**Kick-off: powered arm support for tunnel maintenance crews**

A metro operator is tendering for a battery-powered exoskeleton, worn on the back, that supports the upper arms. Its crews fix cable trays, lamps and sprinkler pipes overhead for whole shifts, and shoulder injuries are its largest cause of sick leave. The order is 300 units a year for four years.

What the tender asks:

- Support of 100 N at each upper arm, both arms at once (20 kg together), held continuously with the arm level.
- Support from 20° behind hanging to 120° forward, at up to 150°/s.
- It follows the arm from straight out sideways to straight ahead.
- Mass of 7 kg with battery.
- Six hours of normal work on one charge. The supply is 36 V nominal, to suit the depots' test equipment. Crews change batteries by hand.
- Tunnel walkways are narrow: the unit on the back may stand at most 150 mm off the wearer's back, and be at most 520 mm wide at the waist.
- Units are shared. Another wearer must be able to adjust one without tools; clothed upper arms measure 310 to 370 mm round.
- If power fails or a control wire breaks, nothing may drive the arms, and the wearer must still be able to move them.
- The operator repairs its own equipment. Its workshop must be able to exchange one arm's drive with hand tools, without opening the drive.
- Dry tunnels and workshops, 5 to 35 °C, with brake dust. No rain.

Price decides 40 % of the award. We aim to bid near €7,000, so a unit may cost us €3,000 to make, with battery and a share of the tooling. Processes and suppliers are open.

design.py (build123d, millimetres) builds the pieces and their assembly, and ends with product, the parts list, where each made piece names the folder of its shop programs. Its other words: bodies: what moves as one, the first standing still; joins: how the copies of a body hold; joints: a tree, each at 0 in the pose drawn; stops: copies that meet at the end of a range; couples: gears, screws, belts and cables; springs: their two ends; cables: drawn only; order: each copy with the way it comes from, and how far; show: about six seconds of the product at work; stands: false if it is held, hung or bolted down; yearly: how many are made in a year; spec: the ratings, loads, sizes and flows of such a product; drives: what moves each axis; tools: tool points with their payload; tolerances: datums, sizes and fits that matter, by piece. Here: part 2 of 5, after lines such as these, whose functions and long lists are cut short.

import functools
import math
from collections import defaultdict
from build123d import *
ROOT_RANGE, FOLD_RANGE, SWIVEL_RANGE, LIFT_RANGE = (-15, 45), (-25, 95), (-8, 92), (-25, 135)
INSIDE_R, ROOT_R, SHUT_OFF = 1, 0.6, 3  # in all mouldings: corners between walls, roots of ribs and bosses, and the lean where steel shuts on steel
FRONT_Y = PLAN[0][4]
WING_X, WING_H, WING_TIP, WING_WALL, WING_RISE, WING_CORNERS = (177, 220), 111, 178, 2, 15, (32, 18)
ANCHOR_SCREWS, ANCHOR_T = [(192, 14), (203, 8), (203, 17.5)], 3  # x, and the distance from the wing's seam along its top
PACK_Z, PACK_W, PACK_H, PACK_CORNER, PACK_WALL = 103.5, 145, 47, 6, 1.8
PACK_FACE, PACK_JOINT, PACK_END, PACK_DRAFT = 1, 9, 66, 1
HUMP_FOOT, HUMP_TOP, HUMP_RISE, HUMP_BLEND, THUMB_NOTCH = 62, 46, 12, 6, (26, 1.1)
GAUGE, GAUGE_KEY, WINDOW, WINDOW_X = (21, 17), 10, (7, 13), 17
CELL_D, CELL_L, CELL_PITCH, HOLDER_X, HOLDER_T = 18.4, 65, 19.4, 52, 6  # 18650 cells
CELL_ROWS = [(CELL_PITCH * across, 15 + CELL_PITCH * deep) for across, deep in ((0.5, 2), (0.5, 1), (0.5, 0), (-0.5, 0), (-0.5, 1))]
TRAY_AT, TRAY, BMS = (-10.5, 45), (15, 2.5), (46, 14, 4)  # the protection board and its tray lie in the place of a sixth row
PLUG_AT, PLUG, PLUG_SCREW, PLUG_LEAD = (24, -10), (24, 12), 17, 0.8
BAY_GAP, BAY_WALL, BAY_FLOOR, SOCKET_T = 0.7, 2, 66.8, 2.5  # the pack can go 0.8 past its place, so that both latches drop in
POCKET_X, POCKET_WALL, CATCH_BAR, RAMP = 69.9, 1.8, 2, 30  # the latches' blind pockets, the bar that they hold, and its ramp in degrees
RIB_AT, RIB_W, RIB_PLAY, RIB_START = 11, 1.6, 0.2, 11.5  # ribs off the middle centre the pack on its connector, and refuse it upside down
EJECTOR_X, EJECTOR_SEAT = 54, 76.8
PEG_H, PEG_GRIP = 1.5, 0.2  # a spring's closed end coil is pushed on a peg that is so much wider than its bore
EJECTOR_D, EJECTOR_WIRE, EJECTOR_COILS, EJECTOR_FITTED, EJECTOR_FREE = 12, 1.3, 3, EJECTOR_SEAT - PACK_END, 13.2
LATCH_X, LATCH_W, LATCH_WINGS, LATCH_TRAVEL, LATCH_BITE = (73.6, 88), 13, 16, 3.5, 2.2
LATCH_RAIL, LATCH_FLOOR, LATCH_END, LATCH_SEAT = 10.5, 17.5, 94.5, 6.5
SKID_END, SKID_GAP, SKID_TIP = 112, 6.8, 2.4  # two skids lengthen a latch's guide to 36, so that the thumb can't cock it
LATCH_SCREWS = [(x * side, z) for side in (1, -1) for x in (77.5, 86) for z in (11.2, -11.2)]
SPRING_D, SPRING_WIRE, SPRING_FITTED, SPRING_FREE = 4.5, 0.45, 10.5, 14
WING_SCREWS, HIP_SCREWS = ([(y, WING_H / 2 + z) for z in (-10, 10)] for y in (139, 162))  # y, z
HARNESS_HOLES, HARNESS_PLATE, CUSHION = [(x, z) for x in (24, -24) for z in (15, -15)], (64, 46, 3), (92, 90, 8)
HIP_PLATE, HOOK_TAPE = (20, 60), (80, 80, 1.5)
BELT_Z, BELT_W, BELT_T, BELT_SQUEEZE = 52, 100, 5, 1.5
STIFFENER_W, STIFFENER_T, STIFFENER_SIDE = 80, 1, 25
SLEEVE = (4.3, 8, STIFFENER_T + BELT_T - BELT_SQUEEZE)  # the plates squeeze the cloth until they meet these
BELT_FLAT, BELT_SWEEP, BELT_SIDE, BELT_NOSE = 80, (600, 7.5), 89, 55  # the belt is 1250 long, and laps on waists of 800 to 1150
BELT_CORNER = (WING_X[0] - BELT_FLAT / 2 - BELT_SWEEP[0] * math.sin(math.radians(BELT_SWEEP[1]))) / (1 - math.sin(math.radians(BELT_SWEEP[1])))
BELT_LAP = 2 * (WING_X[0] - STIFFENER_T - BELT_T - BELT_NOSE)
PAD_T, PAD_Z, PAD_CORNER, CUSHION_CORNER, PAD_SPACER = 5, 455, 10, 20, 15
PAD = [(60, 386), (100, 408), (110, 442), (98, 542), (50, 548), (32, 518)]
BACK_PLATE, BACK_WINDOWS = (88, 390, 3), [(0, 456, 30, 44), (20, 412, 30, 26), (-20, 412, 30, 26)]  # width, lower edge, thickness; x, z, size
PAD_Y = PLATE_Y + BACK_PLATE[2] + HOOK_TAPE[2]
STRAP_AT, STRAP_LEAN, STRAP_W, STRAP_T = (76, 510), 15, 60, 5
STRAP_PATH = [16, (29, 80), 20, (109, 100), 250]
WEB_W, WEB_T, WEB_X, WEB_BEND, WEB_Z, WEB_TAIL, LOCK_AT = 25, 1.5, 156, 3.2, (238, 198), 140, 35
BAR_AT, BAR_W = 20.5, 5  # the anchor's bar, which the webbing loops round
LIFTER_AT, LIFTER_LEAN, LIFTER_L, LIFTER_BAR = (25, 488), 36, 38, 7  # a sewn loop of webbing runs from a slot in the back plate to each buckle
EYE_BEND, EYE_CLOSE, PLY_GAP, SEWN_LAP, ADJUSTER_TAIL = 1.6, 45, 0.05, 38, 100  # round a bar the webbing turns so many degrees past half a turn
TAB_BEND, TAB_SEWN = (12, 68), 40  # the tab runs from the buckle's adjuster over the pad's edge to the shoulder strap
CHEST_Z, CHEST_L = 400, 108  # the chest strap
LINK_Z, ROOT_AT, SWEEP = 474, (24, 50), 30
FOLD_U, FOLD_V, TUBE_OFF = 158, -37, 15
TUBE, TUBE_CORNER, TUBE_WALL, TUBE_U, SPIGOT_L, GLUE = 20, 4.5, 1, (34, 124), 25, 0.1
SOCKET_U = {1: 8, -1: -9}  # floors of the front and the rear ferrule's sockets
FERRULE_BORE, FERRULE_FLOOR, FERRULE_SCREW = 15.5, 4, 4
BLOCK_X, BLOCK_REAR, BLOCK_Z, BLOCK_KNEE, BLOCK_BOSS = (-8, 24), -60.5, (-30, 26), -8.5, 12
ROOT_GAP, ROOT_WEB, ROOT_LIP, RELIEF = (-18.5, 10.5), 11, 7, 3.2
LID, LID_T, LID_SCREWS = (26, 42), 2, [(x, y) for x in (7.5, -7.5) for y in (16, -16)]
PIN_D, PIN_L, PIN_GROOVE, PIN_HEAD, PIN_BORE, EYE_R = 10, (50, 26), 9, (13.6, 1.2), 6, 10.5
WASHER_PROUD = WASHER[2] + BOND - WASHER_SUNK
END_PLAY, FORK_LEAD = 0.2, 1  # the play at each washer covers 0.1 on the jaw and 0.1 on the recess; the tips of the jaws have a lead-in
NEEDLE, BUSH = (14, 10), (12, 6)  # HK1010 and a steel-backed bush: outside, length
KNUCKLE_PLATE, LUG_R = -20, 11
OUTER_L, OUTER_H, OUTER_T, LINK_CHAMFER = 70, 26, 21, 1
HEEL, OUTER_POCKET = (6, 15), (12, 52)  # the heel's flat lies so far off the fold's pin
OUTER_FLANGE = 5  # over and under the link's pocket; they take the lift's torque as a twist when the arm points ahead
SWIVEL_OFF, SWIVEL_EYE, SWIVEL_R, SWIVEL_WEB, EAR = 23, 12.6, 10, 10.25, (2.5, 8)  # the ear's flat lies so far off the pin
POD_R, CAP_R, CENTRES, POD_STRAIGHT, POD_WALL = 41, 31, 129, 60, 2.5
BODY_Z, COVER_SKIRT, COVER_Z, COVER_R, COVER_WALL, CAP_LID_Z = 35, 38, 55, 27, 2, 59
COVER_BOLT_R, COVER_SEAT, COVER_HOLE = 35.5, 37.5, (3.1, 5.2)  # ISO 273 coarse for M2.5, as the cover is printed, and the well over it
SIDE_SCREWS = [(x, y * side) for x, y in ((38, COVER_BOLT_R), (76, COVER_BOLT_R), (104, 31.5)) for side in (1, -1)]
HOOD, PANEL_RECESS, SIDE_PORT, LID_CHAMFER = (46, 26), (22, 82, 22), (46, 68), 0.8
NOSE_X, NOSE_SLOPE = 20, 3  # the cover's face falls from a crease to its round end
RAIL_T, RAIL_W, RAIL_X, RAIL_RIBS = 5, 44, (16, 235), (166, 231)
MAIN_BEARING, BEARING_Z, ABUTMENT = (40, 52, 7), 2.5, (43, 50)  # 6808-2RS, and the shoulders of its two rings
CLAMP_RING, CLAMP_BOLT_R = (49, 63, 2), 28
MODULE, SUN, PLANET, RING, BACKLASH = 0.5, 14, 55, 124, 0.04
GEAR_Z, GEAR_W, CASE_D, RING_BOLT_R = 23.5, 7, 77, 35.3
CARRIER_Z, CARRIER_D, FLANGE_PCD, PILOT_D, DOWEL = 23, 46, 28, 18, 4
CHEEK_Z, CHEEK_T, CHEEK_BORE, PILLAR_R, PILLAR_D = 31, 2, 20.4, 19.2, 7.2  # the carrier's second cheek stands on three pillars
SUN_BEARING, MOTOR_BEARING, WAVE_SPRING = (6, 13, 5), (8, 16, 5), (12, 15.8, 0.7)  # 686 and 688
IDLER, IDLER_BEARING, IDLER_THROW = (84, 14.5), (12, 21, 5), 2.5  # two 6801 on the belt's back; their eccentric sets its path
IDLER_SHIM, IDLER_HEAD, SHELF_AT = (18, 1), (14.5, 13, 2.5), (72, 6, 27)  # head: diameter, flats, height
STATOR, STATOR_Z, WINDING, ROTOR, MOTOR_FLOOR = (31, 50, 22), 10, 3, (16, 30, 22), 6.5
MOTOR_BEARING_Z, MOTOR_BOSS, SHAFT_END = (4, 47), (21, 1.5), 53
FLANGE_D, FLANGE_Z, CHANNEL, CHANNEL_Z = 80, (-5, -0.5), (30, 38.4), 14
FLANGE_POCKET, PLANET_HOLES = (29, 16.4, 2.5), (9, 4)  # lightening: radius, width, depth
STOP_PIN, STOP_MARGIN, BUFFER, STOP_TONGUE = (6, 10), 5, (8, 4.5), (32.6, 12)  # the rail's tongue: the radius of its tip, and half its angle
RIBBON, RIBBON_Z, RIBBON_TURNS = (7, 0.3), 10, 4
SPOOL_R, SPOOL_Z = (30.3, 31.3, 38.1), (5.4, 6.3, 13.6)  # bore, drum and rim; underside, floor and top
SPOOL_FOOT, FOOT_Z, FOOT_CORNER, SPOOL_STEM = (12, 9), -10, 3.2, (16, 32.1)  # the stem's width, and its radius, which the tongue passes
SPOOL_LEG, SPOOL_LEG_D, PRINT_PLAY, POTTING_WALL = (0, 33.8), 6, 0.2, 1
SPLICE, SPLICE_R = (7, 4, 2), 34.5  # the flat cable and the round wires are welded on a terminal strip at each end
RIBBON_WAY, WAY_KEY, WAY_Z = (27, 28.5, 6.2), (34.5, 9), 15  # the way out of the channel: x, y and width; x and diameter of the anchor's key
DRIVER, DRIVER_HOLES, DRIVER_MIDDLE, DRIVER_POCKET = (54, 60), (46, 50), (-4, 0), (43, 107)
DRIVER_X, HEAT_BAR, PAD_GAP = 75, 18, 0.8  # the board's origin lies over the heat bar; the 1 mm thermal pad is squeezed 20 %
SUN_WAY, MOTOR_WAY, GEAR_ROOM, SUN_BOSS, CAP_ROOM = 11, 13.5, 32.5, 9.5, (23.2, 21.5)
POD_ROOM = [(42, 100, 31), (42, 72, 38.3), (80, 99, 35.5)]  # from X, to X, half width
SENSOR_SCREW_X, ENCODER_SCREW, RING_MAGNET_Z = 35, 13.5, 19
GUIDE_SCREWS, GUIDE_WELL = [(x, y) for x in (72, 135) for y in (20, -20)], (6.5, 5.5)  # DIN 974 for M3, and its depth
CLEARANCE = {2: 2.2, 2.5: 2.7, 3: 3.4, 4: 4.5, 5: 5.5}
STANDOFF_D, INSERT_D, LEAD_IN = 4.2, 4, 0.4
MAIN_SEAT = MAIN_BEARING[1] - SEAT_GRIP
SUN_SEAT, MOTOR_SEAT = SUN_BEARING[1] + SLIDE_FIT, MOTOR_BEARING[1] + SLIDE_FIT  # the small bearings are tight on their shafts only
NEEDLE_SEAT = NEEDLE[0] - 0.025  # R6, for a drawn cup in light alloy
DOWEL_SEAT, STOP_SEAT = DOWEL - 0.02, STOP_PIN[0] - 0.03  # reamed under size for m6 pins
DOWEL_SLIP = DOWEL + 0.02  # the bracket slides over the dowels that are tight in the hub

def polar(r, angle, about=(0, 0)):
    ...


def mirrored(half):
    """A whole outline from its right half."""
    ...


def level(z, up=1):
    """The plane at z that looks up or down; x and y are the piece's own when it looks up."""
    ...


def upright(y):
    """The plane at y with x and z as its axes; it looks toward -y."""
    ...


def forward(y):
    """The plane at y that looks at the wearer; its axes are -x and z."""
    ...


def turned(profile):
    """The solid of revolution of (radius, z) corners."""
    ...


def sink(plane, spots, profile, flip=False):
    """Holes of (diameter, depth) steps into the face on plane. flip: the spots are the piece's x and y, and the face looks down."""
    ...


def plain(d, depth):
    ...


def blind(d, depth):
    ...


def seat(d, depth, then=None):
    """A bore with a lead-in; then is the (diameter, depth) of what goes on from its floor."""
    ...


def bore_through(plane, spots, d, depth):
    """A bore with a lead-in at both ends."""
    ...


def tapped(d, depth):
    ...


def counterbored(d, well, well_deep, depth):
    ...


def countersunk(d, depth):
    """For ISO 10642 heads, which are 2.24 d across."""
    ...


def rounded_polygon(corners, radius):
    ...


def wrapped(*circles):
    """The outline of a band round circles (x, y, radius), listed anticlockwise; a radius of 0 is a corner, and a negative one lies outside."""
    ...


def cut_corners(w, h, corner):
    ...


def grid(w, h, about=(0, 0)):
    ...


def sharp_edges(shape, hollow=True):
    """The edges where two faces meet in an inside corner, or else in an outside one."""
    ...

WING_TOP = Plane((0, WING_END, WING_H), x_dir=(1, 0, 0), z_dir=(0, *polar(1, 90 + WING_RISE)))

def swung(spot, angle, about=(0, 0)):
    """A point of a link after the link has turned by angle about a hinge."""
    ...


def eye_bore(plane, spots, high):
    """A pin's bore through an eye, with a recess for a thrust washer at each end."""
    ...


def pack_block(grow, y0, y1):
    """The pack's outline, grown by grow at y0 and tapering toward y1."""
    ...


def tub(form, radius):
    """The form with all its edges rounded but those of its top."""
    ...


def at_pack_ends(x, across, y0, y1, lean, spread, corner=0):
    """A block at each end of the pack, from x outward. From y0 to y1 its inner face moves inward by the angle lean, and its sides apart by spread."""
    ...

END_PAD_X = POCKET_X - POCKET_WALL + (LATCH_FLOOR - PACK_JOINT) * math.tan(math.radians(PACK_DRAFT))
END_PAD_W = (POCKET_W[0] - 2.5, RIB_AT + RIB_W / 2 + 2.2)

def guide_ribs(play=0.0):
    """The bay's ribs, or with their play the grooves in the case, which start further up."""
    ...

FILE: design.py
def face_form(wall):
    """The battery's face with its raised middle, less a wall."""
    with BuildPart(mode=Mode.PRIVATE) as form:
        add(pack_block(-wall, PACK_JOINT, PACK_FACE + wall))
        with BuildSketch(level(-PACK_FACE - wall)):
            Rectangle(HUMP_FOOT - wall, PACK_H - 1 - 2 * wall)
        with BuildSketch(level(HUMP_RISE - PACK_FACE - wall)):
            Rectangle(HUMP_TOP - wall, PACK_H - 3 - 2 * wall)
        loft()
        fillet(form.edges().filter_by(Axis.Y).group_by(Axis.Z)[-1], 4 - wall)
        fillet(form.edges().filter_by(Axis.Y).filter_by(lambda e: abs(abs(e.center().X) - (HUMP_FOOT - wall) / 2) < 0.01), HUMP_BLEND + wall)
    return form.part


def face_room():
    """The room in the battery's face; its long walls run from the joint to the top of the raised middle in one plane."""
    floor, top = -PACK_FACE - PACK_WALL, HUMP_RISE - PACK_FACE - PACK_WALL
    with BuildPart(mode=Mode.PRIVATE) as room:
        with BuildSketch(Plane.XZ) as side:
            Polygon(*mirrored([(PACK_W / 2, -PACK_JOINT), (PACK_W / 2, floor), ((HUMP_FOOT - PACK_WALL) / 2, floor), ((HUMP_TOP - PACK_WALL) / 2, top)]), align=None)
            fillet(side.vertices().group_by(Axis.Y)[1].sort_by(Axis.X)[1:3], HUMP_BLEND + PACK_WALL)
            fillet(side.vertices().group_by(Axis.Y)[-1], 4 - PACK_WALL)
        extrude(amount=PACK_H, both=True)
        with BuildSketch(Plane.YZ):
            Polygon(*mirrored([(PACK_H / 2 - PACK_WALL, -PACK_JOINT), ((PACK_H - 3) / 2 - PACK_WALL, top)]), align=None)
        extrude(amount=PACK_W, both=True, mode=Mode.INTERSECT)
        add(pack_block(-PACK_WALL, PACK_JOINT, -HUMP_RISE), mode=Mode.INTERSECT)
        add(at_pack_ends(END_PAD_X, END_PAD_W, PACK_JOINT, PACK_FACE, PACK_DRAFT, PACK_DRAFT), mode=Mode.SUBTRACT)  # pads that shut the latches' pockets
        corners = sharp_edges(room.part) + sharp_edges(room.part, hollow=False)
        fillet(corners.filter_by_position(Axis.Z, 0.1 - PACK_JOINT, HUMP_RISE), INSIDE_R)
    return room.part


@functools.cache
def make_battery_face():
    with BuildPart() as face:
        add(face_form(0) - face_room())
        for start, end, size, inset in ((PACK_FACE + 1, PACK_JOINT, (10, 1.8), 0.5), (PACK_JOINT, PACK_JOINT + 2, (9.6, 1.1), 0.65)):  # locating lips
            with BuildSketch(level(-start)):
                with Locations(grid(2 * HOLDER_X - 24, PACK_H - 2 * (PACK_WALL + inset))):
                    Rectangle(*size)
            extrude(amount=end - start, dir=(0, 0, -1), taper=PACK_DRAFT)
        with BuildSketch(level(HUMP_RISE - PACK_FACE)):
            RectangleRounded(GAUGE[0] + 0.1, GAUGE[1] + 0.1, 1)
            with Locations((WINDOW_X - 1.5, 0), (1.5 - WINDOW_X, 0)):
                RectangleRounded(WINDOW[0] + 0.1, WINDOW[1] + 0.1, 1.5)
        extrude(amount=-PACK_WALL - 1, mode=Mode.SUBTRACT)
        with BuildSketch(Plane((0, (PACK_H - 3) / 2, HUMP_RISE - PACK_FACE), x_dir=(1, 0, 0), z_dir=(0, 1, 1)).offset(-THUMB_NOTCH[1])):
            Rectangle(THUMB_NOTCH[0], PACK_H / 4)
        extrude(amount=2 * THUMB_NOTCH[1], taper=-45, mode=Mode.SUBTRACT)
    return face.part


@functools.cache
def make_cell_holder():
    """A rib across the pack, drawn flat with Y along the pack's depth."""
    near, far = PACK_FACE + PACK_WALL + 0.1, PACK_END - PACK_WALL
    with BuildPart() as holder:
        with BuildSketch():
            with Locations((0, (near + far) / 2)):
                RectangleRounded(PACK_H - 2 * PACK_WALL - 2.1, far - near, 2)
            with Locations(CELL_ROWS):
                Circle(CELL_D / 2 + 0.2, mode=Mode.SUBTRACT)
            with Locations((CELL_ROWS[-1][0], CELL_ROWS[0][1])):  # way for the leads
                Circle(7, mode=Mode.SUBTRACT)
            with Locations((TRAY_AT[0], TRAY_AT[1] + TRAY[1] / 2)):
                Rectangle(TRAY[0] + 2 * GLUE, TRAY[1] + 2 * GLUE, mode=Mode.SUBTRACT)
        extrude(amount=HOLDER_T / 2, both=True)
    return holder.part


@functools.cache
def make_board_tray():
    """Runs from holder to holder and keeps the protection board off the cells, with its pads open to the iron."""
    with BuildPart() as tray:
        with BuildSketch():
            RectangleRounded(2 * HOLDER_X + HOLDER_T, TRAY[0], 1)
        extrude(amount=TRAY[1])
    return tray.part


def latch_ears(half_wide, end, y1, lean=PACK_DRAFT):
    with BuildPart(mode=Mode.PRIVATE) as ears:
        with BuildSketch(level(-LATCH_RAIL)):
            Rectangle(2 * end, 2 * half_wide)
        extrude(amount=y1 - LATCH_RAIL, dir=(0, 0, -1), taper=lean)
    return ears.part


EAR_W, SHELF_END, SHELF_RIB = LATCH_WINGS / 2 + 0.4 + BAY_WALL, SKID_END + LATCH_TRAVEL + 0.5, 10
EJECTORS = [(EJECTOR_X, 0), (-EJECTOR_X, 0)]


def ejector_cups(wall):
    """The room for the ejector springs under the bay's floor, grown by wall."""
    r, deep = EJECTOR_D / 2 + 0.5 + wall, EJECTOR_SEAT + wall
    cup = turned([(0, -deep), (r, -deep), (r + 0.2, -BAY_FLOOR), (0, -BAY_FLOOR)])
    cup = cup.fillet(0.5 + wall, cup.edges().filter_by(GeomType.CIRCLE).sort_by(Axis.Z)[:1])
    return [Pos(x, y) * cup for x, y in EJECTORS]


def bay_room():
    """The well between the guide ribs, with round corners."""
    room = (tub(pack_block(BAY_GAP, LATCH_RAIL, BAY_FLOOR), INSIDE_R) - guide_ribs()).solid()
    return room.fillet(ROOT_R, sharp_edges(room, hollow=False).filter_by_position(Axis.Z, -BAY_FLOOR + 2, -RIB_START - 2))


@functools.cache
def make_battery_bay():
    """The well that the pack slides into, with a channel and a ribbed shelf at each end for a latch."""
    under, wide = LATCH_FLOOR + BAY_WALL, LATCH_WINGS / 2 + 0.4
    with BuildPart() as bay:
        add(latch_ears(EAR_W, SHELF_END, under, SHUT_OFF))
        add(at_pack_ends(LATCH_END + BAY_WALL, (-2 * EAR_W, 2 * EAR_W), LATCH_FLOOR, LATCH_RAIL, PACK_DRAFT, 0), mode=Mode.SUBTRACT)
        with BuildPart():
            add(latch_ears(1, SHELF_END - 1, under + SHELF_RIB))
            with BuildSketch(Plane.XZ):
                Polygon(*mirrored([(PACK_W / 2, -under - SHELF_RIB), (SHELF_END, -under - 1), (SHELF_END, 1 - under)]), align=None)
            extrude(amount=2, both=True, mode=Mode.INTERSECT)
        fillet(sharp_edges(bay.part).filter_by(lambda e: e.length > PACK_W), ROOT_R)
        with BuildPart() as well:
            add(tub(pack_block(BAY_GAP + BAY_WALL, LATCH_RAIL, BAY_FLOOR + BAY_WALL), INSIDE_R + BAY_WALL))
            add(ejector_cups(PACK_WALL))
            fillet(sharp_edges(well.part), INSIDE_R)
        with BuildSketch(level(-LATCH_RAIL)):
            with Locations(LATCH_SCREWS):
                Circle(2.6)
        extrude(amount=under - LATCH_RAIL, dir=(0, 0, -1), taper=PACK_DRAFT)
        add(bay_room(), mode=Mode.SUBTRACT)
        add(latch_ears(LATCH_W / 2 + 0.4, LATCH_END, LATCH_FLOOR), mode=Mode.SUBTRACT)
        add(tub(latch_ears(wide, LATCH_END, LATCH_FLOOR), ROOT_R) - Box(2 * (LATCH_X[0] + 2), 40, 60, mode=Mode.PRIVATE), mode=Mode.SUBTRACT)
        for side in (1, -1):  # gates for the skids, either side of the spring's seat
            gate = sorted((side * (SKID_GAP / 2 - 0.2), side * (wide - 0.15)))
            add(at_pack_ends(LATCH_END - 1, gate, LATCH_FLOOR, LATCH_RAIL, 0, PACK_DRAFT), mode=Mode.SUBTRACT)
        add(ejector_cups(0), mode=Mode.SUBTRACT)
        peg = (EJECTOR_D + PEG_GRIP) / 2 - EJECTOR_WIRE
        with Locations([(x, y, -EJECTOR_SEAT) for x, y in EJECTORS]):  # pegs that keep the springs
            add(turned([(0, 0), (peg, 0), (peg, PEG_H - LEAD_IN), (peg - LEAD_IN, PEG_H), (0, PEG_H)]))
        sink(level(-LATCH_RAIL), LATCH_SCREWS, plain(1.7, 7))
        with BuildSketch(level(-BAY_FLOOR)):
            with Locations(PLUG_AT):
                Rectangle(PLUG[0] + 0.4, PLUG[1] + 0.4)
        extrude(amount=-BAY_WALL, mode=Mode.SUBTRACT)
        sink(level(-BAY_FLOOR), [(PLUG_AT[0] + side * PLUG_SCREW, PLUG_AT[1]) for side in (1, -1)], countersunk(2, BAY_WALL))
    return bay.part


LATCH_SPRING_Y = (LATCH_RAIL + LATCH_FLOOR) / 2


@functools.cache
def make_latch():
    """A ribbed thumb piece on a bolt; the bolt's nose has the slope of the pack's ramp, which pushes it aside."""
    x0, x1 = LATCH_X
    tip, top, floor = PACK_W / 2 - LATCH_BITE, -LATCH_RAIL - 0.2, -LATCH_FLOOR + 0.2
    with BuildPart() as latch:
        with BuildSketch(Plane.XZ):
            Polygon((tip, floor), (x1, floor), (x1, -2), (x1 - 2, 0.5), (x0, 0.5), (x0, top), (tip + 3, top), (tip, top - 3 / math.tan(math.radians(RAMP))), align=None)
        extrude(amount=LATCH_W / 2, both=True)
        with BuildSketch(Plane.XZ):  # wings, which run on as the skids
            Polygon((x0 + 2, floor), (SKID_END, floor), (SKID_END, floor + SKID_TIP), (LATCH_END - 1, top), (x0 + 2, top), align=None)
        extrude(amount=LATCH_WINGS / 2, both=True)
        with BuildSketch(level(floor)):
            with Locations((x1, 0)):
                Rectangle(SKID_END, SKID_GAP, align=(Align.MIN, Align.CENTER))
        extrude(amount=top - floor, mode=Mode.SUBTRACT)
        with BuildSketch(level(0.5)):
            with Locations([(x0 + 3 + 3.5 * k, 0) for k in range(3)]):
                Rectangle(1.4, LATCH_W)
        extrude(amount=-0.8, mode=Mode.SUBTRACT)
        sink(Plane.YZ.offset(x1), [(0, -LATCH_SPRING_Y)], plain(SPRING_D + 0.3, SPRING_FITTED - LATCH_END + x1))
    return latch.part


@functools.cache
def make_ejector_spring():
    return ring(EJECTOR_D - 2 * EJECTOR_WIRE, EJECTOR_D, EJECTOR_FITTED)


@functools.cache
def make_latch_spring():
    return ring(SPRING_D - 2 * SPRING_WIRE, SPRING_D, SPRING_FITTED)


# ======== Harness: each band starts at the origin along X, is centred on Y, and bends toward Z ========
def followed(path, thickness):
    """The band's outer and inner line, as edges in the XY plane. A negative angle bends it the other way."""
    at, heading, outer, inner = (0, 0), 0, [], []
    for part in path:
        if isinstance(part, tuple):
            radii = (part[0] + thickness, part[0]) if part[1] > 0 else (-part[0], -part[0] - thickness)
            centre = polar(radii[0], heading + 90, at)
            for line, r in zip((outer, inner), radii):
                line.append(Edge.make_three_point_arc(*[polar(r, heading - 90 + part[1] * f, centre) for f in (0, 0.5, 1)]))
            heading += part[1]
            at = polar(radii[0], heading - 90, centre)
        else:
            start, at = at, polar(part, heading, at)
            outer.append(Edge.make_line(start, at))
            inner.append(Edge.make_line(polar(thickness, heading + 90, start), polar(thickness, heading + 90, at)))
    return outer, inner


def band(path, width, thickness):
    outer, inner = followed(path, thickness)
    with BuildPart(mode=Mode.PRIVATE) as strip:
        with BuildSketch(Plane.XZ):
            add(Face(Wire([*outer, Edge.make_line(outer[-1] @ 1, inner[-1] @ 1), *inner, Edge.make_line(inner[0] @ 0, outer[0] @ 0)])))
        extrude(amount=width / 2, both=True)
    return strip.part


def round_the_back(inset):
    """The path from wing to wing of a band whose inner face lies inset off the shell."""
    half = [(BELT_CORNER - inset, 90 - BELT_SWEEP[1]), (BELT_SWEEP[0] - inset, BELT_SWEEP[1])]
    return [*half, BELT_FLAT, *half[::-1]]


STIFFENER_PATH = [STIFFENER_SIDE, *round_the_back(STIFFENER_T), STIFFENER_SIDE]
BELT_PATH = [BELT_LAP, (BELT_NOSE, 90), BELT_SIDE, *round_the_back(STIFFENER_T + BELT_T), BELT_SIDE + BELT_T + HOOK_TAPE[2], (BELT_NOSE, 90), BELT_LAP]
HIP_ALONG = HIP_SCREWS[0][0] - FRONT_Y - BELT_SWEEP[0] + (BELT_SWEEP[0] - BELT_CORNER) * math.cos(math.radians(BELT_SWEEP[1]))


def bolt_holes(path):
    """The holes for the sleeves in belt or stiffener: the number of a straight in the path, how far along it, and how far across."""
    back, hips = path.index(BELT_FLAT), [z - BELT_Z for y, z in HIP_SCREWS]
    return ([(back, BELT_FLAT / 2 + x, z) for x, z in HARNESS_HOLES] + [(back - 3, path[back - 3] - HIP_ALONG, z) for z in hips]
            + [(back + 3, HIP_ALONG, z) for z in hips])


def on_band(path, thickness, k, along):
    """The plane on a band's outer face, so far along its straight number k; it looks outward, and its y is the band's."""
    edge = followed(path, thickness)[0][k]
    at, heading = edge @ (along / edge.length), edge % 0
    return Plane((at.X, 0, at.Y), x_dir=(-heading.X, 0, -heading.Y), z_dir=(heading.Y, 0, -heading.X))


def bolted_band(path, width, thickness):
    with BuildPart() as strip:
        add(band(path, width, thickness))
        for k, along, across in bolt_holes(path):
            sink(on_band(path, thickness, k, along), [(0, across)], plain(SLEEVE[1], thickness))
    return strip.part


@functools.cache
def make_waist_belt():
    """Padded, with a face of loop cloth; its ends lap in front, where the inner one has hook tape."""
    return bolted_band(BELT_PATH, BELT_W, BELT_T)


@functools.cache
def make_belt_stiffener():
    """Sewn on the belt from hip to hip, so that it doesn't fold."""
    return bolted_band(STIFFENER_PATH, STIFFENER_W, STIFFENER_T)


@functools.cache
def make_back_pad():
    with BuildPart() as pad:
        with BuildSketch():
            add(rounded_polygon(mirrored([(x, z - PAD_Z) for x, z in PAD]), PAD_CORNER))
        extrude(amount=PAD_T)
    return pad.part


@functools.cache
def make_back_plate():
    """Spreads the frame's push over the back; the lifters loop round the bars along its gable."""
    (wide, low, thick), lean, slot = BACK_PLATE, math.radians(LIFTER_LEAN), 4
    x, z = polar(LIFTER_BAR, 90 - LIFTER_LEAN, (LIFTER_AT[0], LIFTER_AT[1] - PAD_Z))
    eave, ridge = (wide / 2, z - (wide / 2 - x) * math.tan(lean)), (8, z + (x - 8) * math.tan(lean))
    with BuildPart() as plate:
        with BuildSketch():
            add(rounded_polygon(mirrored([(wide / 2, low - PAD_Z), eave, ridge]), 5))
            for side in (1, -1):
                x, z = polar(-slot / 2, 90 - LIFTER_LEAN, LIFTER_AT)
                with Locations((side * x, z - PAD_Z)):
                    RectangleRounded(WEB_W + 2, slot, 1.2, rotation=-side * LIFTER_LEAN, mode=Mode.SUBTRACT)
            for x, z, w, h in BACK_WINDOWS:
                with Locations((x, z - PAD_Z)):
                    RectangleRounded(w, h, 6, mode=Mode.SUBTRACT)
        extrude(amount=thick)
        sink(level(thick), HARNESS_HOLES, countersunk(4, thick))
    return plate.part


@functools.cache
def make_cushion():
    """Pads the back or a hip."""
    with BuildPart() as cushion:
        with BuildSketch():
            RectangleRounded(*CUSHION[:2], CUSHION_CORNER)
        extrude(amount=CUSHION[2])
    return cushion.part


@functools.cache
def make_harness_plate():
    """Clamps the belt to the frame at the back."""
    with BuildPart() as plate:
        with BuildSketch():
            RectangleRounded(*HARNESS_PLATE[:2], 8)
            RectangleRounded(32, 26, 6, mode=Mode.SUBTRACT)
        extrude(amount=HARNESS_PLATE[2])
        sink(level(HARNESS_PLATE[2]), HARNESS_HOLES, countersunk(4, HARNESS_PLATE[2]))
    return plate.part


HIP_HOLES = [(0, z - WING_H / 2) for y, z in HIP_SCREWS]


@functools.cache
def make_hip_plate():
    """Clamps the belt to a wing of the frame."""
    with BuildPart() as plate:
        with BuildSketch():
            RectangleRounded(*HIP_PLATE, 8)
        extrude(amount=HARNESS_PLATE[2])
        sink(level(HARNESS_PLATE[2]), HIP_HOLES, countersunk(4, HARNESS_PLATE[2]))
    return plate.part


@functools.cache
def make_shoulder_strap():
    return band(STRAP_PATH, STRAP_W, STRAP_T)


STRAP_FRONT = PAD_Y + PAD_T + (followed(STRAP_PATH, STRAP_T)[0][-1] @ 1).Y
BAR = WING_TOP.from_local_coords((WEB_X, BAR_AT, ANCHOR_T / 2))
WEB_RUN = Vector(STRAP_FRONT - WEB_BEND - BAR.Y, WEB_Z[1] - BAR.Z)
WEB_PATH = [WEB_Z[0] - WEB_Z[1], (WEB_BEND, math.degrees(math.atan2(WEB_RUN.X, WEB_RUN.Y))), WEB_RUN.length, (WEB_BEND, 180), WEB_TAIL]


@functools.cache
def make_side_webbing():
    return band(WEB_PATH, WEB_W, WEB_T)


# An eye goes round a bar, slopes down, and comes to lie on its own standing part, so far from the bar
EYE_SLOPE = (2 * (EYE_BEND + WEB_T / 2) * math.cos(math.radians(EYE_CLOSE)) - WEB_T - PLY_GAP) / math.sin(math.radians(EYE_CLOSE))
EYE = [(EYE_BEND, 180 + EYE_CLOSE), EYE_SLOPE, (EYE_BEND, -EYE_CLOSE)]
EYE_RUN = (2 * EYE_BEND + WEB_T) * math.sin(math.radians(EYE_CLOSE)) + EYE_SLOPE * math.cos(math.radians(EYE_CLOSE))
PLY = WEB_T + PLY_GAP
LIFTER_PATH = [LIFTER_L, (EYE_BEND, 180), LIFTER_L, (EYE_BEND + PLY / 2, 180), SEWN_LAP]
TAB_PATH = [TAB_SEWN, (TAB_BEND[0], -TAB_BEND[1]), EYE_RUN, *EYE, (TAB_BEND[0] + PLY, TAB_BEND[1]), TAB_SEWN, (EYE_BEND, -180), TAB_SEWN]
CHEST_PATH, CHEST_LOOP_PATH = ([CHEST_L, *EYE, tail] for tail in (ADJUSTER_TAIL, SEWN_LAP))


@functools.cache
def make_lifter_webbing():
    """A closed loop round the back plate's bar and the buckle's fixed bar; its ends lap, and are bar-tacked."""
    return band(LIFTER_PATH, WEB_W, WEB_T)


@functools.cache
def make_buckle_tab():
    """Sewn on the shoulder strap and threaded through the buckle's adjuster. Its tail of 100 lies over the shoulder, folded back on itself."""
    return band(TAB_PATH, WEB_W, WEB_T)


@functools.cache
def make_chest_webbing():
    """Threaded through the chest buckle's adjuster, with a tail to pull."""
    return band(CHEST_PATH, WEB_W, WEB_T)


@functools.cache
def make_chest_loop():
    """Goes round the chest buckle's fixed bar, and is box-stitched on itself."""
    return band(CHEST_LOOP_PATH, WEB_W, WEB_T)


@functools.cache
def make_strap_anchor():
    inner, outer, rear = WEB_X - WEB_W / 2 - 6, ANCHOR_SCREWS[1][0] + 6, 3
    front = BAR_AT + BAR_W / 2
    with BuildPart() as anchor:
        with BuildSketch():
            with Locations(((inner + outer) / 2, (rear + front) / 2)):
                RectangleRounded(outer - inner, front - rear, 4)
            with Locations((WEB_X, BAR_AT - BAR_W / 2 - 2.5)):
                RectangleRounded(WEB_W + 3, 5, 1.2, mode=Mode.SUBTRACT)
            with Locations(ANCHOR_SCREWS):
                Circle(CLEARANCE[3] / 2, mode=Mode.SUBTRACT)
        extrude(amount=ANCHOR_T / 2, both=True)
    return anchor.part


# ======== Link chain, drawn for the right side about each piece's hinge ========
def octagon(across, centre=(0, 0)):
    """The tubes' section, or the one that lies parallel to it."""
    grow = (across - TUBE) / 2
    corners = cut_corners(across, across, TUBE_CORNER + 0.586 * grow)
    return rounded_polygon([(centre[0] + x, centre[1] + y) for x, y in corners], 2.1 + grow)


SPIGOT = TUBE - 2 * TUBE_WALL - 2 * GLUE


def tube_plane(which, u):
    """Square to the front (1) or rear (-1) tube at u from the root hinge; its x is v and its y is z."""
    along = Vector(*polar(1, SWEEP))
    return Plane(Vector(*swung((u, FOLD_V + which * TUBE_OFF), SWEEP), which * TUBE_OFF), x_dir=polar(1, SWEEP + 90), z_dir=along)


def fork_mouth(tip, half_gap, middle=0):
    """The vee that leads an eye and its washers in between two jaws, which end so far along x from their pin."""
    root, wide = tip - FORK_LEAD, half_gap + 2 * FORK_LEAD
    return Face(Wire.make_polygon([(root - half_gap, middle), (tip + FORK_LEAD, middle - wide), (tip + FORK_LEAD, middle + wide)]))


BLOCK_SLOPE = BLOCK_Z[1] - BLOCK_KNEE
LID_PLANE = Plane((sum(BLOCK_X) / 2, BLOCK_REAR + BLOCK_SLOPE / 2, BLOCK_KNEE + BLOCK_SLOPE / 2), x_dir=(1, 0, 0), z_dir=(0, -1, 1))
FERRULE_SCREWS = [(0, FERRULE_SCREW), (0, -FERRULE_SCREW)]


@functools.cache
def make_root_block():
    (inner, outer), (low, high) = BLOCK_X, BLOCK_Z
    with BuildPart() as block:
        with BuildSketch(level(low)) as plan:
            Polygon((inner, BLOCK_REAR), (outer, BLOCK_REAR), (outer, 2.5), (ROOT_WEB, ROOT_LIP), polar(BLOCK_BOSS - 0.1, 60), (inner, 0), align=None)
            Circle(BLOCK_BOSS)
            fillet(plan.vertices().filter_by(lambda v: abs(v.X - inner) < 0.01 and v.Y > BLOCK_REAR + 1), 5.2)
        extrude(amount=high - low)
        with BuildSketch(Plane.YZ):
            Polygon((BLOCK_REAR, BLOCK_KNEE), (BLOCK_REAR + BLOCK_SLOPE, high), (BLOCK_REAR, high), align=None)
            Polygon((BLOCK_REAR, low), (BLOCK_REAR + 6, low), (BLOCK_REAR, low + 6), align=None)
        extrude(amount=outer, both=True, mode=Mode.SUBTRACT)
        with BuildSketch(Plane.YZ.offset(ROOT_WEB)):  # the fork's gap
            with Locations((20 - ROOT_WEB, sum(ROOT_GAP) / 2)):
                Rectangle(40, ROOT_GAP[1] - ROOT_GAP[0])
            add(fork_mouth(BLOCK_BOSS, (ROOT_GAP[1] - ROOT_GAP[0]) / 2, sum(ROOT_GAP) / 2))
            with Locations((-ROOT_WEB, ROOT_GAP[0] + RELIEF), (-ROOT_WEB, ROOT_GAP[1] - RELIEF)):  # corner reliefs
                Circle(RELIEF)
        extrude(amount=-outer - ROOT_WEB, mode=Mode.SUBTRACT)
        with BuildSketch(Plane.YZ.offset(outer)):  # lightening
            with Locations((-1, -23)):
                RectangleRounded(60, 50, 5.2)
        extrude(amount=ROOT_WEB + 3 - outer, mode=Mode.SUBTRACT)
        with BuildSketch(level(low)):  # lightening
            with Locations((2, -33)):
                RectangleRounded(14, 34, 5.2)
        extrude(amount=11, mode=Mode.SUBTRACT)
        for which, u in SOCKET_U.items():
            with BuildSketch(tube_plane(which, u)):
                add(octagon(TUBE + GLUE))
            extrude(amount=16, mode=Mode.SUBTRACT)
            sink(tube_plane(which, u), FERRULE_SCREWS, tapped(4, 7))
        with BuildSketch(LID_PLANE):
            RectangleRounded(LID[0] + 0.2, LID[1] + 0.2, 2.1)
        extrude(amount=-LID_T, mode=Mode.SUBTRACT)
        with BuildSketch(LID_PLANE):  # lightening under the lid
            with Locations((-3.5, 0)):
                RectangleRounded(16, 23, 4.2)
        extrude(amount=-23, mode=Mode.SUBTRACT)
        sink(LID_PLANE.offset(-LID_T), LID_SCREWS, tapped(2, 4.5))
        bore_through(level(high), [(0, 0)], NEEDLE_SEAT, high - low)
    return block.part


@functools.cache
def make_root_block_left():
    return mirror(make_root_block(), about=Plane.XZ)


@functools.cache
def make_root_lid():
    with BuildPart() as lid:
        with BuildSketch():
            RectangleRounded(*LID, 2.1)
        extrude(amount=LID_T)
        sink(level(LID_T), LID_SCREWS, countersunk(2, LID_T))
    return lid.part

def ferrule(which):
    length = TUBE_U[0] - SOCKET_U[which]
    with BuildPart() as part:
        extrude(octagon(TUBE), amount=length)
        extrude(octagon(SPIGOT), amount=length + SPIGOT_L)
        chamfer(part.faces().sort_by(Axis.Z)[-1].edges(), LEAD_IN)
        sink(level(length + SPIGOT_L), [(0, 0)], plain(FERRULE_BORE, length + SPIGOT_L - FERRULE_FLOOR))
        sink(level(FERRULE_FLOOR), FERRULE_SCREWS, plain(4.3, FERRULE_FLOOR))
    return part.part


@functools.cache
def make_front_ferrule():
    return ferrule(1)


@functools.cache
def make_rear_ferrule():
    return ferrule(-1)


# The knuckle's web stands so far from its pin that the side of the outer link meets it at the end of the range.
FOLD_WEB = (OUTER_T / 2 - (TUBE_OFF + TUBE / 2) * math.cos(math.radians(FOLD_RANGE[1]))) / math.sin(math.radians(FOLD_RANGE[1]))
# The swivel's web leans, so that the bracket's flank lies flat on it at the near end of the range.
SWIVEL_FACE = Plane((*polar(-SWIVEL_WEB, SWIVEL_RANGE[0], (OUTER_L, 0)), 0), x_dir=(0, 0, 1), z_dir=polar(1, SWIVEL_RANGE[0]))
SWIVEL_MOUTH = Plane((OUTER_L, 0, 0), x_dir=SWIVEL_FACE.z_dir, z_dir=polar(1, SWIVEL_RANGE[0] - 90))
FOLD_LUG = OUTER_H / 2 + WASHER_PROUD + END_PLAY
SWIVEL_LUG = SWIVEL_EYE / 2 + WASHER_PROUD + END_PLAY
KNUCKLE_END = TUBE_U[1] - FOLD_U


@functools.cache
def make_fold_knuckle():
    """X is u and Y is v. A sloping plate joins the two tubes' ends and carries a lug above and one below the outer link."""
    reach, a, b = TUBE_OFF + TUBE / 2, TUBE / 2 - 2.1, TUBE / 2 - TUBE_CORNER - 0.87
    half = [(TUBE_OFF + x, TUBE_OFF + y, 2.1) for x, y in ((a, -b), (a, b), (b, a), (-b, a))]
    section = wrapped(*half, *[(-x, -y, r) for x, y, r in half])
    with BuildPart() as lug:
        with BuildSketch(level(FOLD_LUG)):
            add(wrapped((-FOLD_WEB, -6, 0), (0, 0, LUG_R), (2 - FOLD_WEB, reach, 0), (-FOLD_WEB, reach, 0)))
        extrude(amount=reach - FOLD_LUG)
        with BuildSketch(Plane.YZ.offset(-FOLD_WEB)):
            add(section)
            with Locations((0, reach / 2)):
                Rectangle(2 * TUBE_OFF, reach)
        extrude(amount=reach, mode=Mode.INTERSECT)
    with BuildPart() as knuckle:
        with BuildSketch(Plane.YZ.offset(KNUCKLE_PLATE)):
            add(section)
        extrude(amount=-FOLD_WEB - KNUCKLE_PLATE)
        add([lug.part, lug.part.rotate(Axis.X, 180)])
        with BuildSketch(Plane.XZ):
            add(fork_mouth(LUG_R, FOLD_LUG))
        extrude(amount=reach, both=True, mode=Mode.SUBTRACT)
        ends = [(TUBE_OFF, TUBE_OFF), (-TUBE_OFF, -TUBE_OFF)]
        for across, u in ((TUBE - 0.1, KNUCKLE_END), (SPIGOT, KNUCKLE_END - SPIGOT_L)):
            with BuildSketch(Plane.YZ.offset(KNUCKLE_PLATE)):
                add([octagon(across, end) for end in ends])
            extrude(amount=u - KNUCKLE_PLATE)
        chamfer([e for face in knuckle.faces().group_by(Axis.X)[0] for e in face.edges()], LEAD_IN)
        sink(Plane((KNUCKLE_END - SPIGOT_L, 0, 0), x_dir=(0, -1, 0), z_dir=(-1, 0, 0)), [(-y, z) for y, z in ends], blind(15, SPIGOT_L + 15))
        bore_through(level(reach), [(0, 0)], NEEDLE_SEAT, 2 * reach)
    return knuckle.part


@functools.cache
def make_fold_knuckle_left():
    return mirror(make_fold_knuckle(), about=Plane.XZ)


HEEL_FLAT = [swung((-FOLD_WEB, -v), -FOLD_RANGE[0]) for v in HEEL]
HEEL_BACK = HEEL_FLAT[1][1]


@functools.cache
def make_outer_link():
    """An eye at the fold hinge and a fork at the swivel. Its heel lies flat on the knuckle's web when it is folded right back."""
    toe, instep = (4, HEEL_BACK), (15, -EYE_R)
    with BuildPart() as link:
        with BuildSketch():
            add(wrapped((0, 0, EYE_R), (*HEEL_FLAT[0], 0), (*HEEL_FLAT[1], 0), (*toe, 0), (instep[0], instep[1] - 8, -8), (OUTER_L, 0, EYE_R)))
        extrude(amount=OUTER_H / 2, both=True)
        chamfer(link.edges().filter_by(Plane.XY), LINK_CHAMFER)
        with BuildSketch(SWIVEL_FACE):
            Rectangle(2 * SWIVEL_LUG, 2 * OUTER_T)
        extrude(amount=30, mode=Mode.SUBTRACT)
        with BuildSketch(SWIVEL_MOUTH):
            add(fork_mouth(EYE_R, SWIVEL_LUG))
        extrude(amount=OUTER_T, both=True, mode=Mode.SUBTRACT)
        with BuildSketch(forward(OUTER_T / 2)):  # lightening
            with Locations((-sum(OUTER_POCKET) / 2, 0)):
                RectangleRounded(OUTER_POCKET[1] - OUTER_POCKET[0], OUTER_H - 2 * OUTER_FLANGE, 4.2)
        extrude(amount=3 - OUTER_T, mode=Mode.SUBTRACT)
        sink(upright(HEEL_BACK), [(0, 0)], plain(4, -HEEL_BACK))  # M4
        eye_bore(level(OUTER_H / 2), [(0, 0)], OUTER_H)
        bore_through(level(OUTER_H / 2), [(OUTER_L, 0)], BUSH[0], OUTER_H)
    return link.part


def pin_profile(length):
    """(radius, z) of a hinge pin's outside, from its tip, with the groove for its set screw."""
    r, head, neck = PIN_D / 2 - 0.005, PIN_HEAD[0] / 2, length / 2 + END_PLAY
    return [(r - 0.6, -length / 2), (r, 0.6 - length / 2), (r, -2.2), (PIN_GROOVE / 2, -2.2), (PIN_GROOVE / 2, 2.2), (r, 2.2), (r, neck), (head, neck),
            (head, neck + PIN_HEAD[1])]


def hinge_pin(length):
    """It hangs by its head until its set screw is tight, and is hollow from the tip."""
    profile = pin_profile(length)
    with BuildPart() as pin:
        add(revolved([(0, profile[0][1]), *profile, (0, profile[-1][1])]))
        sink(level(-length / 2, -1), [(0, 0)], blind(PIN_BORE, length - 3))
    return pin.part


def revolved(profile):
    with BuildPart(mode=Mode.PRIVATE) as part:
        with BuildSketch(Plane.XZ):
            Polygon(*profile, align=None)
        revolve(axis=Axis.Z)
    return part.part


@functools.cache
def make_hinge_pin():
    return hinge_pin(PIN_L[0])


@functools.cache
def make_swivel_pin():
    return hinge_pin(PIN_L[1])


CHANNEL_R, MID_LIFT = sum(CHANNEL) / 2, sum(LIFT_RANGE) / 2 - 90  # the stop pins stand either side of where the pod points at the middle of the lift
STOP_SPREAD = (LIFT_RANGE[1] - LIFT_RANGE[0]) / 2 + STOP_MARGIN + STOP_TONGUE[1] + math.degrees(math.asin(BUFFER[0] / 2 / CHANNEL_R))
STOP_PINS = [polar(CHANNEL_R, MID_LIFT + side * STOP_SPREAD) for side in (1, -1)]
PORT = (0, -33.8)  # the spool's foot stands under the swivel, so that the lead's length hardly changes there
FLANGE_SCREWS = [polar(FLANGE_PCD / 2, 60 * k) for k in range(6)]
FLANGE_DOWELS = [(0, FLANGE_PCD / 2), (0, -FLANGE_PCD / 2)]
FLANGE_SEAT = FLANGE_Z[0] + 4.2
SWIVEL_SCREW_FACE = Plane((SWIVEL_WEB, 0, -SWIVEL_OFF), z_dir=(1, 0, 0))  # the set screw keeps out of the eye's crown, which the lift's torque shears


def bracket_profile():
    """(radius, z) of the flange, the bearing's shoulder and the pilot."""
    (low, high), pilot = FLANGE_Z, PILOT_D / 2 - 0.015
    return [(0, low), (FLANGE_D / 2, low), (FLANGE_D / 2, high), (ABUTMENT[0] / 2, high), (ABUTMENT[0] / 2, BEARING_Z - LEAD_IN), (ABUTMENT[0] / 2 - LEAD_IN, BEARING_Z),
            (pilot, BEARING_Z), (pilot, BEARING_Z + 3 - LEAD_IN), (pilot - LEAD_IN, BEARING_Z + 3), (0, BEARING_Z + 3)]


@functools.cache
def make_pod_bracket():
    """. Z is the lift axis and X points forward; the swivel's eye stands on the back of the flange."""
    low, high = FLANGE_Z
    pin, turn = (0, -SWIVEL_OFF), SWIVEL_RANGE[1] - SWIVEL_RANGE[0]
    root, tip = (swung((-SWIVEL_WEB, -t), turn, pin) for t in EAR)  # the ear's flat meets the web at the far end of the range
    with BuildPart() as bracket:
        add(revolved(bracket_profile()))
        with BuildSketch(Plane.XZ):
            add(wrapped((-SWIVEL_WEB, low, 0), (-SWIVEL_WEB, -SWIVEL_OFF + EAR[0], 0), (*pin, SWIVEL_R), (*root, 0), (*tip, 0), (SWIVEL_WEB, tip[1] + 1, 0), (SWIVEL_WEB, low, 0)))
        extrude(amount=SWIVEL_EYE / 2, both=True)
        with BuildSketch(level(low)):  # lightening, between the stop pins and the spool's foot
            for start, end in ((-56, 41), (96, 194)):
                SlotArc(Edge.make_three_point_arc(*[polar(FLANGE_POCKET[0], start + (end - start) * f) for f in (0, 0.5, 1)]), FLANGE_POCKET[1])
        extrude(amount=FLANGE_POCKET[2], mode=Mode.SUBTRACT)
        sink(level(low, -1), FLANGE_SCREWS, counterbored(4, 7.4, FLANGE_SEAT - low, BEARING_Z - low), flip=True)
        sink(level(BEARING_Z), FLANGE_DOWELS, plain(DOWEL_SLIP, BEARING_Z - low))
        sink(level(high), STOP_PINS, plain(STOP_SEAT, high - low))
        with BuildSketch(level(low)):  # notch for the spool's foot, open so that the lead goes in from the side
            with Locations((PORT[0], PORT[1] - SPOOL_FOOT[1] / 2)):
                Rectangle(SPOOL_FOOT[0] + 2 * PRINT_PLAY, 2 * SPOOL_FOOT[1] + 2 * PRINT_PLAY)
        extrude(amount=high - low, mode=Mode.SUBTRACT)
        sink(level(high), [SPOOL_LEG], plain(2.4, high - low))
        eye_bore(Plane((0, SWIVEL_EYE / 2, -SWIVEL_OFF), z_dir=(0, 1, 0)), [(0, 0)], SWIVEL_EYE)
        sink(SWIVEL_SCREW_FACE, [(0, 0)], plain(4, SWIVEL_WEB))  # M4
    return bracket.part


@functools.cache
def make_pod_bracket_left():
    return mirror(make_pod_bracket(), about=Plane.XZ)


@functools.cache
def make_ribbon_spool():
    """Stands on the bracket, and floors the flat cable off from the stops. The cable is folded down the stem's groove into the foot,
    where it is welded to the round wires of the pod's lead; groove and foot are potted."""
    (bore, drum, rim_r), (under, floor, top), high = SPOOL_R, SPOOL_Z, FLANGE_Z[1]
    with BuildPart() as stem:
        add(revolved([(bore, high), (SPOOL_STEM[1], high), (SPOOL_STEM[1], under), (bore, under)]))
        with Locations(PORT):
            Box(SPOOL_STEM[0], 2 * SPOOL_FOOT[1], 4 * under, mode=Mode.INTERSECT)
    with BuildPart() as groove:
        add(revolved([(drum, high - 2 * POTTING_WALL), (drum + 1, high - 2 * POTTING_WALL), (drum + 1, floor), (drum, floor)]))
        with Locations(PORT):
            Box(RIBBON[0] + 0.6, 2 * SPOOL_FOOT[1], 4 * floor, mode=Mode.INTERSECT)
    with BuildPart() as spool:
        add(revolved([(bore, under), (rim_r, under), (rim_r, floor), (drum, floor), (drum, top), (bore + LEAD_IN / 2, top), (bore, top - LEAD_IN)]))
        add(stem.part)
        with BuildSketch(level(high)):
            with Locations(SPOOL_LEG):
                Circle(SPOOL_LEG_D / 2)
        extrude(amount=under - high)
        with BuildSketch(level(FOOT_Z)):
            with Locations(PORT):
                RectangleRounded(*SPOOL_FOOT, FOOT_CORNER)
        extrude(amount=high - FOOT_Z)
        with BuildSketch(level(FOOT_Z)):
            with Locations(PORT):
                RectangleRounded(*[size - 2 * POTTING_WALL for size in SPOOL_FOOT], FOOT_CORNER - POTTING_WALL)
        extrude(amount=high - POTTING_WALL - FOOT_Z, mode=Mode.SUBTRACT)
        add(groove.part, mode=Mode.SUBTRACT)
        sink(level(high, -1), [SPOOL_LEG], plain(1.7, 5.5), flip=True)
    return spool.part


ANCHOR_MOUTH, SPLICE_Z = RIBBON_WAY[0] + 2.5, FLANGE_Z[1] - POTTING_WALL - SPLICE[2]


@functools.cache
def make_ribbon_anchor():
    """Keyed in the pod's way, under the rail. The flat cable's outer end runs over its nose and through its slit, and is welded to five round wires
    and potted in it. It is turned over for the left pod."""
    (x, y, way_wide), end, high = RIBBON_WAY, POD_ROOM[0][0], WAY_Z - RAIL_T - PRINT_PLAY
    wide = way_wide - PRINT_PLAY
    with BuildPart() as anchor:
        with BuildSketch():
            with Locations((x, -y)):
                Circle(wide / 2)
                Rectangle(end - x, wide, align=(Align.MIN, Align.CENTER))
            with Locations((WAY_KEY[0], -y)):
                Circle((WAY_KEY[1] - PRINT_PLAY) / 2)
            Polygon((x - wide, -y - 2), (ANCHOR_MOUTH, -y - 0.5), (ANCHOR_MOUTH, wide - y), (x - wide, wide - y), align=None, mode=Mode.SUBTRACT)
        extrude(amount=high / 2, both=True)
        for start, across in ((ANCHOR_MOUTH, 1), (ANCHOR_MOUTH + 2, wide - 2 * POTTING_WALL)):
            with BuildSketch(Plane.YZ.offset(start)):
                with Locations((-y, 0)):
                    Rectangle(across, RIBBON[0] + 0.6)
            extrude(amount=end - start, mode=Mode.SUBTRACT)
    return anchor.part


# ======== Pod ========
MOTOR = (CENTRES, 0)
FLANK_R = ((CENTRES - POD_STRAIGHT) ** 2 / (POD_R - CAP_R) + POD_R + CAP_R) / 2  # the arc that joins the straight sides to the motor end
RING_SCREWS = [polar(RING_BOLT_R, 22.5 + 45 * k) for k in range(8)]
END_SCREWS = [polar(COVER_BOLT_R, 90 + 45 * k) for k in range(5)]
CLAMP_SCREWS = [polar(CLAMP_BOLT_R, 30 + 60 * k) for k in range(6)]
CAP_SCREWS = [polar(CAP_R - 3, 45 + 90 * k, MOTOR) for k in range(4)]
CAP_LID_SCREWS = [polar(COVER_R - 3.2, angle, MOTOR) for angle in (0, 153, -153)]
ENCODER_SCREWS = [(CENTRES, ENCODER_SCREW), (CENTRES, -ENCODER_SCREW)]
RAIL_SCREWS = SIDE_SCREWS[:4] + [polar(CAP_R - 3, angle, MOTOR) for angle in (25, -25)]
IDLER_SCREW = (IDLER[0] - IDLER_THROW, IDLER[1])
PLANET_R = MODULE * (SUN + PLANET) / 2
PLANETS = [polar(PLANET_R, 120 * k) for k in range(3)]
PILLARS = [polar(PILLAR_R, 60 + 120 * k) for k in range(3)]
DRIVER_SCREWS = grid(*DRIVER_HOLES, (DRIVER_X + DRIVER_MIDDLE[0], DRIVER_MIDDLE[1]))
DECK_Z = BEARING_Z + 2 * MAIN_BEARING[2]
GEAR_TOP = GEAR_Z + GEAR_W


def pod_outline(inset=0.0):
    lean = math.degrees(math.asin((CENTRES - POD_STRAIGHT) / (FLANK_R - CAP_R)))
    r, centre = POD_R - inset, (POD_STRAIGHT, POD_R - FLANK_R)
    flank = [polar(FLANK_R - inset, 90 - lean * f, centre) for f in (0, 0.5, 1)]
    under = [(x, -y) for x, y in flank]
    return Face(Wire([Edge.make_three_point_arc((0, r), (-r, 0), (0, -r)), Edge.make_line((0, -r), under[0]), Edge.make_three_point_arc(*under),
                      Edge.make_three_point_arc(under[2], (CENTRES + CAP_R - inset, 0), flank[2]),
                      Edge.make_three_point_arc(*flank[::-1]), Edge.make_line(flank[0], (0, r))]))


@functools.cache
def make_pod_body():
    top, floor = level(BODY_Z), level(RAIL_T, -1)
    with BuildPart() as body:
        extrude(pod_outline(), amount=BODY_Z, dir=(0, 0, 1))
        with BuildSketch():  # rebate for the rail
            with Locations((RAIL_X[0] + 100, 0)):
                Rectangle(200, 100)
            Circle(CHANNEL[0], mode=Mode.SUBTRACT)
        extrude(amount=RAIL_T, mode=Mode.SUBTRACT)
        # All that follows is inside
        with BuildSketch():  # the room between the gear case and the motor
            for start, end, half_wide in POD_ROOM:
                with Locations(((start + end) / 2, 0)):
                    RectangleRounded(end - start, 2 * half_wide, 6.2)
        extrude(amount=SHELF_AT[2], mode=Mode.SUBTRACT)
        with BuildSketch(top):  # its upper part leaves a shelf for the idler
            for start, end, half_wide in POD_ROOM:
                side = SHELF_AT[1] if end > SHELF_AT[0] else half_wide
                with Locations(((start + end) / 2, (side - half_wide) / 2)):
                    RectangleRounded(end - start, side + half_wide, 6.2)
        extrude(amount=SHELF_AT[2] - BODY_Z, mode=Mode.SUBTRACT)
        sink(top, [IDLER_SCREW], plain(4, BODY_Z - SHELF_AT[2]))  # M4
        with BuildSketch():  # the channel: the lift stops run in its mouth, and the flat cable is coiled behind them
            Circle(CHANNEL[1])
            Circle(CHANNEL[0], mode=Mode.SUBTRACT)
        extrude(amount=CHANNEL_Z, mode=Mode.SUBTRACT)
        with BuildSketch():  # the flat cable's way out for each hand, which takes its anchor
            x, y, wide = RIBBON_WAY
            for side in (1, -1):
                SlotCenterPoint((POD_ROOM[0][0], side * y), (x, side * y), wide)
                with Locations((WAY_KEY[0], side * y)):
                    Circle(WAY_KEY[1] / 2)
        extrude(amount=WAY_Z, mode=Mode.SUBTRACT)
        sink(top, [(0, 0)], [*seat(CASE_D, BODY_Z - GEAR_Z), (CLAMP_RING[1] + 0.4, BODY_Z - GEAR_Z), (CLAMP_RING[1] + 0.4, BODY_Z - DECK_Z)])
        sink(level(DECK_Z), [(0, 0)], seat(MAIN_SEAT, DECK_Z - BEARING_Z, (ABUTMENT[1], DECK_Z)))
        sink(top, [MOTOR], seat(STATOR[1], BODY_Z - STATOR_Z, (STATOR[1] - 4, BODY_Z - MOTOR_FLOOR)))
        with BuildSketch(level(MOTOR_BEARING_Z[0] - MOTOR_BOSS[1])):
            with Locations(MOTOR):
                Circle(MOTOR_BOSS[0] / 2)
        extrude(amount=MOTOR_BEARING[2] + MOTOR_BOSS[1])
        sink(level(MOTOR_BEARING_Z[0] + MOTOR_BEARING[2]), [MOTOR], seat(MOTOR_SEAT, MOTOR_BEARING[2], (MOTOR_WAY, 8)))
        with BuildSketch(level(DECK_Z + CLAMP_RING[2])):  # notch for the output sensor
            with Locations((SENSOR_SCREW_X, 0)):
                Rectangle(24, 12)
        extrude(amount=BODY_Z, mode=Mode.SUBTRACT)
        with BuildSketch(top):  # notch for the motor's lead
            with Locations((CENTRES - CAP_R + 3, 0)):
                Rectangle(16, 12)
        extrude(amount=-10, mode=Mode.SUBTRACT)
        sink(level(GEAR_Z), RING_SCREWS, tapped(2.5, 6))
        sink(level(DECK_Z), CLAMP_SCREWS, tapped(2.5, 4.8))
        sink(level(DECK_Z + CLAMP_RING[2]), [(SENSOR_SCREW_X, 0)], plain(2, 6))  # M2
        sink(top, SIDE_SCREWS, tapped(2.5, 5))
        sink(top, CAP_SCREWS, tapped(2, 6))
        sink(floor, RAIL_SCREWS, tapped(3, 6), flip=True)
        sink(floor, [(106.5, 25), (106.5, -25)], blind(9, 19))  # lightening
    return body.part


@functools.cache
def make_rail():
    """Closes the pod on the arm's side, cools the driver, and runs on as the ribbed rail. Its tongue meets the bracket's stop pins."""
    start, end = RAIL_RIBS
    half = RAIL_W / 2 - 3
    with BuildPart() as rail:
        with BuildSketch() as outline:
            add(pod_outline())
            with Locations(((CENTRES + RAIL_X[1]) / 2, 0)):
                RectangleRounded(RAIL_X[1] - CENTRES, RAIL_W, 2)
            fillet(outline.vertices().filter_by(lambda v: CENTRES + 15 < v.X < CENTRES + CAP_R), 4.2)
            with Locations((RAIL_X[0] + 0.1 - 50, 0)):
                Rectangle(100, 100, mode=Mode.SUBTRACT)
            with BuildSketch(mode=Mode.SUBTRACT) as mouth:  # the channel's mouth, less the tongue
                Circle(CHANNEL[1] + 0.2)
                Polygon((0, 0), polar(2 * POD_R, -STOP_TONGUE[1]), polar(2 * POD_R, STOP_TONGUE[1]), align=None, mode=Mode.SUBTRACT)
                fillet(mouth.vertices().filter_by(lambda v: v.X > STOP_TONGUE[0] and abs(v.Y) > 1), 1.6)
                Circle(STOP_TONGUE[0])
        extrude(amount=RAIL_T)
        with BuildSketch(level(RAIL_T)):
            add(rounded_polygon([(start, -9), (end, -1.8), (end, 1.8), (start, 9)], 1.6))
            for side in (1, -1):
                add(rounded_polygon([(start, side * 11), (end, side * 3.8), (end, side * 13), (start, side * 14.6)], 1.6))
                with Locations(((start + end) / 2, side * (half - 0.6))):
                    SlotOverall(end - start, 3.2)
        extrude(amount=-2.5, mode=Mode.SUBTRACT)
        for deep, bar in ((PAD_GAP, False), (3.5, True)):
            with BuildSketch(level(RAIL_T)):
                with Locations((sum(DRIVER_POCKET) / 2, 0)):
                    RectangleRounded(DRIVER_POCKET[1] - DRIVER_POCKET[0], DRIVER[1] + 2, 3.2)
                with Locations([(x + math.copysign(7, x - DRIVER_X), y + math.copysign(7, y)) for x, y in DRIVER_SCREWS]):  # the board's feet
                    RectangleRounded(20, 20, 3, mode=Mode.SUBTRACT)
                if bar:
                    with Locations((DRIVER_X, 0)):
                        Rectangle(HEAT_BAR, 80, mode=Mode.SUBTRACT)
                    with Locations(MOTOR):
                        Circle(18)
            extrude(amount=-deep, mode=Mode.SUBTRACT)
        sink(level(RAIL_T), DRIVER_SCREWS, plain(2.5, RAIL_T))  # M2.5
        sink(level(RAIL_T), GUIDE_SCREWS, plain(3, RAIL_T))  # M3
        sink(level(0, -1), RAIL_SCREWS, countersunk(3, RAIL_T), flip=True)
    return rail.part


def cover_form(wall):
    """The cover's skirt and bevel, or with a wall the room in it."""
    with BuildPart(mode=Mode.PRIVATE) as form:
        extrude(Pos(0, 0, BODY_Z) * pod_outline(wall), amount=COVER_SKIRT - BODY_Z - wall / 3, dir=(0, 0, 1))
        loft([Pos(0, 0, COVER_SKIRT - wall / 3) * pod_outline(wall), Pos(0, 0, COVER_Z - wall) * face_outline(wall / 2)], ruled=True)
        split(bisect_by=Plane((NOSE_X, 0, COVER_Z - wall), z_dir=(-math.tan(math.radians(NOSE_SLOPE)), 0, 1)), keep=Keep.BOTTOM)
    return form.part


def face_outline(inset):
    """The cover's flat face, with as many edges as the pod's outline."""
    r, tip = COVER_R - inset, COVER_R - 3 - inset
    flank = [(POD_STRAIGHT, r), ((POD_STRAIGHT + CENTRES + 5) / 2, r - 0.75), (CENTRES + 5, tip)]
    under = [(x, -y) for x, y in flank]
    return Face(Wire([Edge.make_three_point_arc((0, r), (-r, 0), (0, -r)), Edge.make_line((0, -r), under[0]), Edge.make_three_point_arc(*under),
                      Edge.make_three_point_arc(under[2], (CENTRES + tip, 0), flank[2]),
                      Edge.make_three_point_arc(*flank[::-1]), Edge.make_line(flank[0], (0, r))]))


PORT_PLANE = Plane((sum(SIDE_PORT) / 2, -POD_R, BODY_Z + 5), x_dir=(1, 0, 0), z_dir=(0, -1, 0))
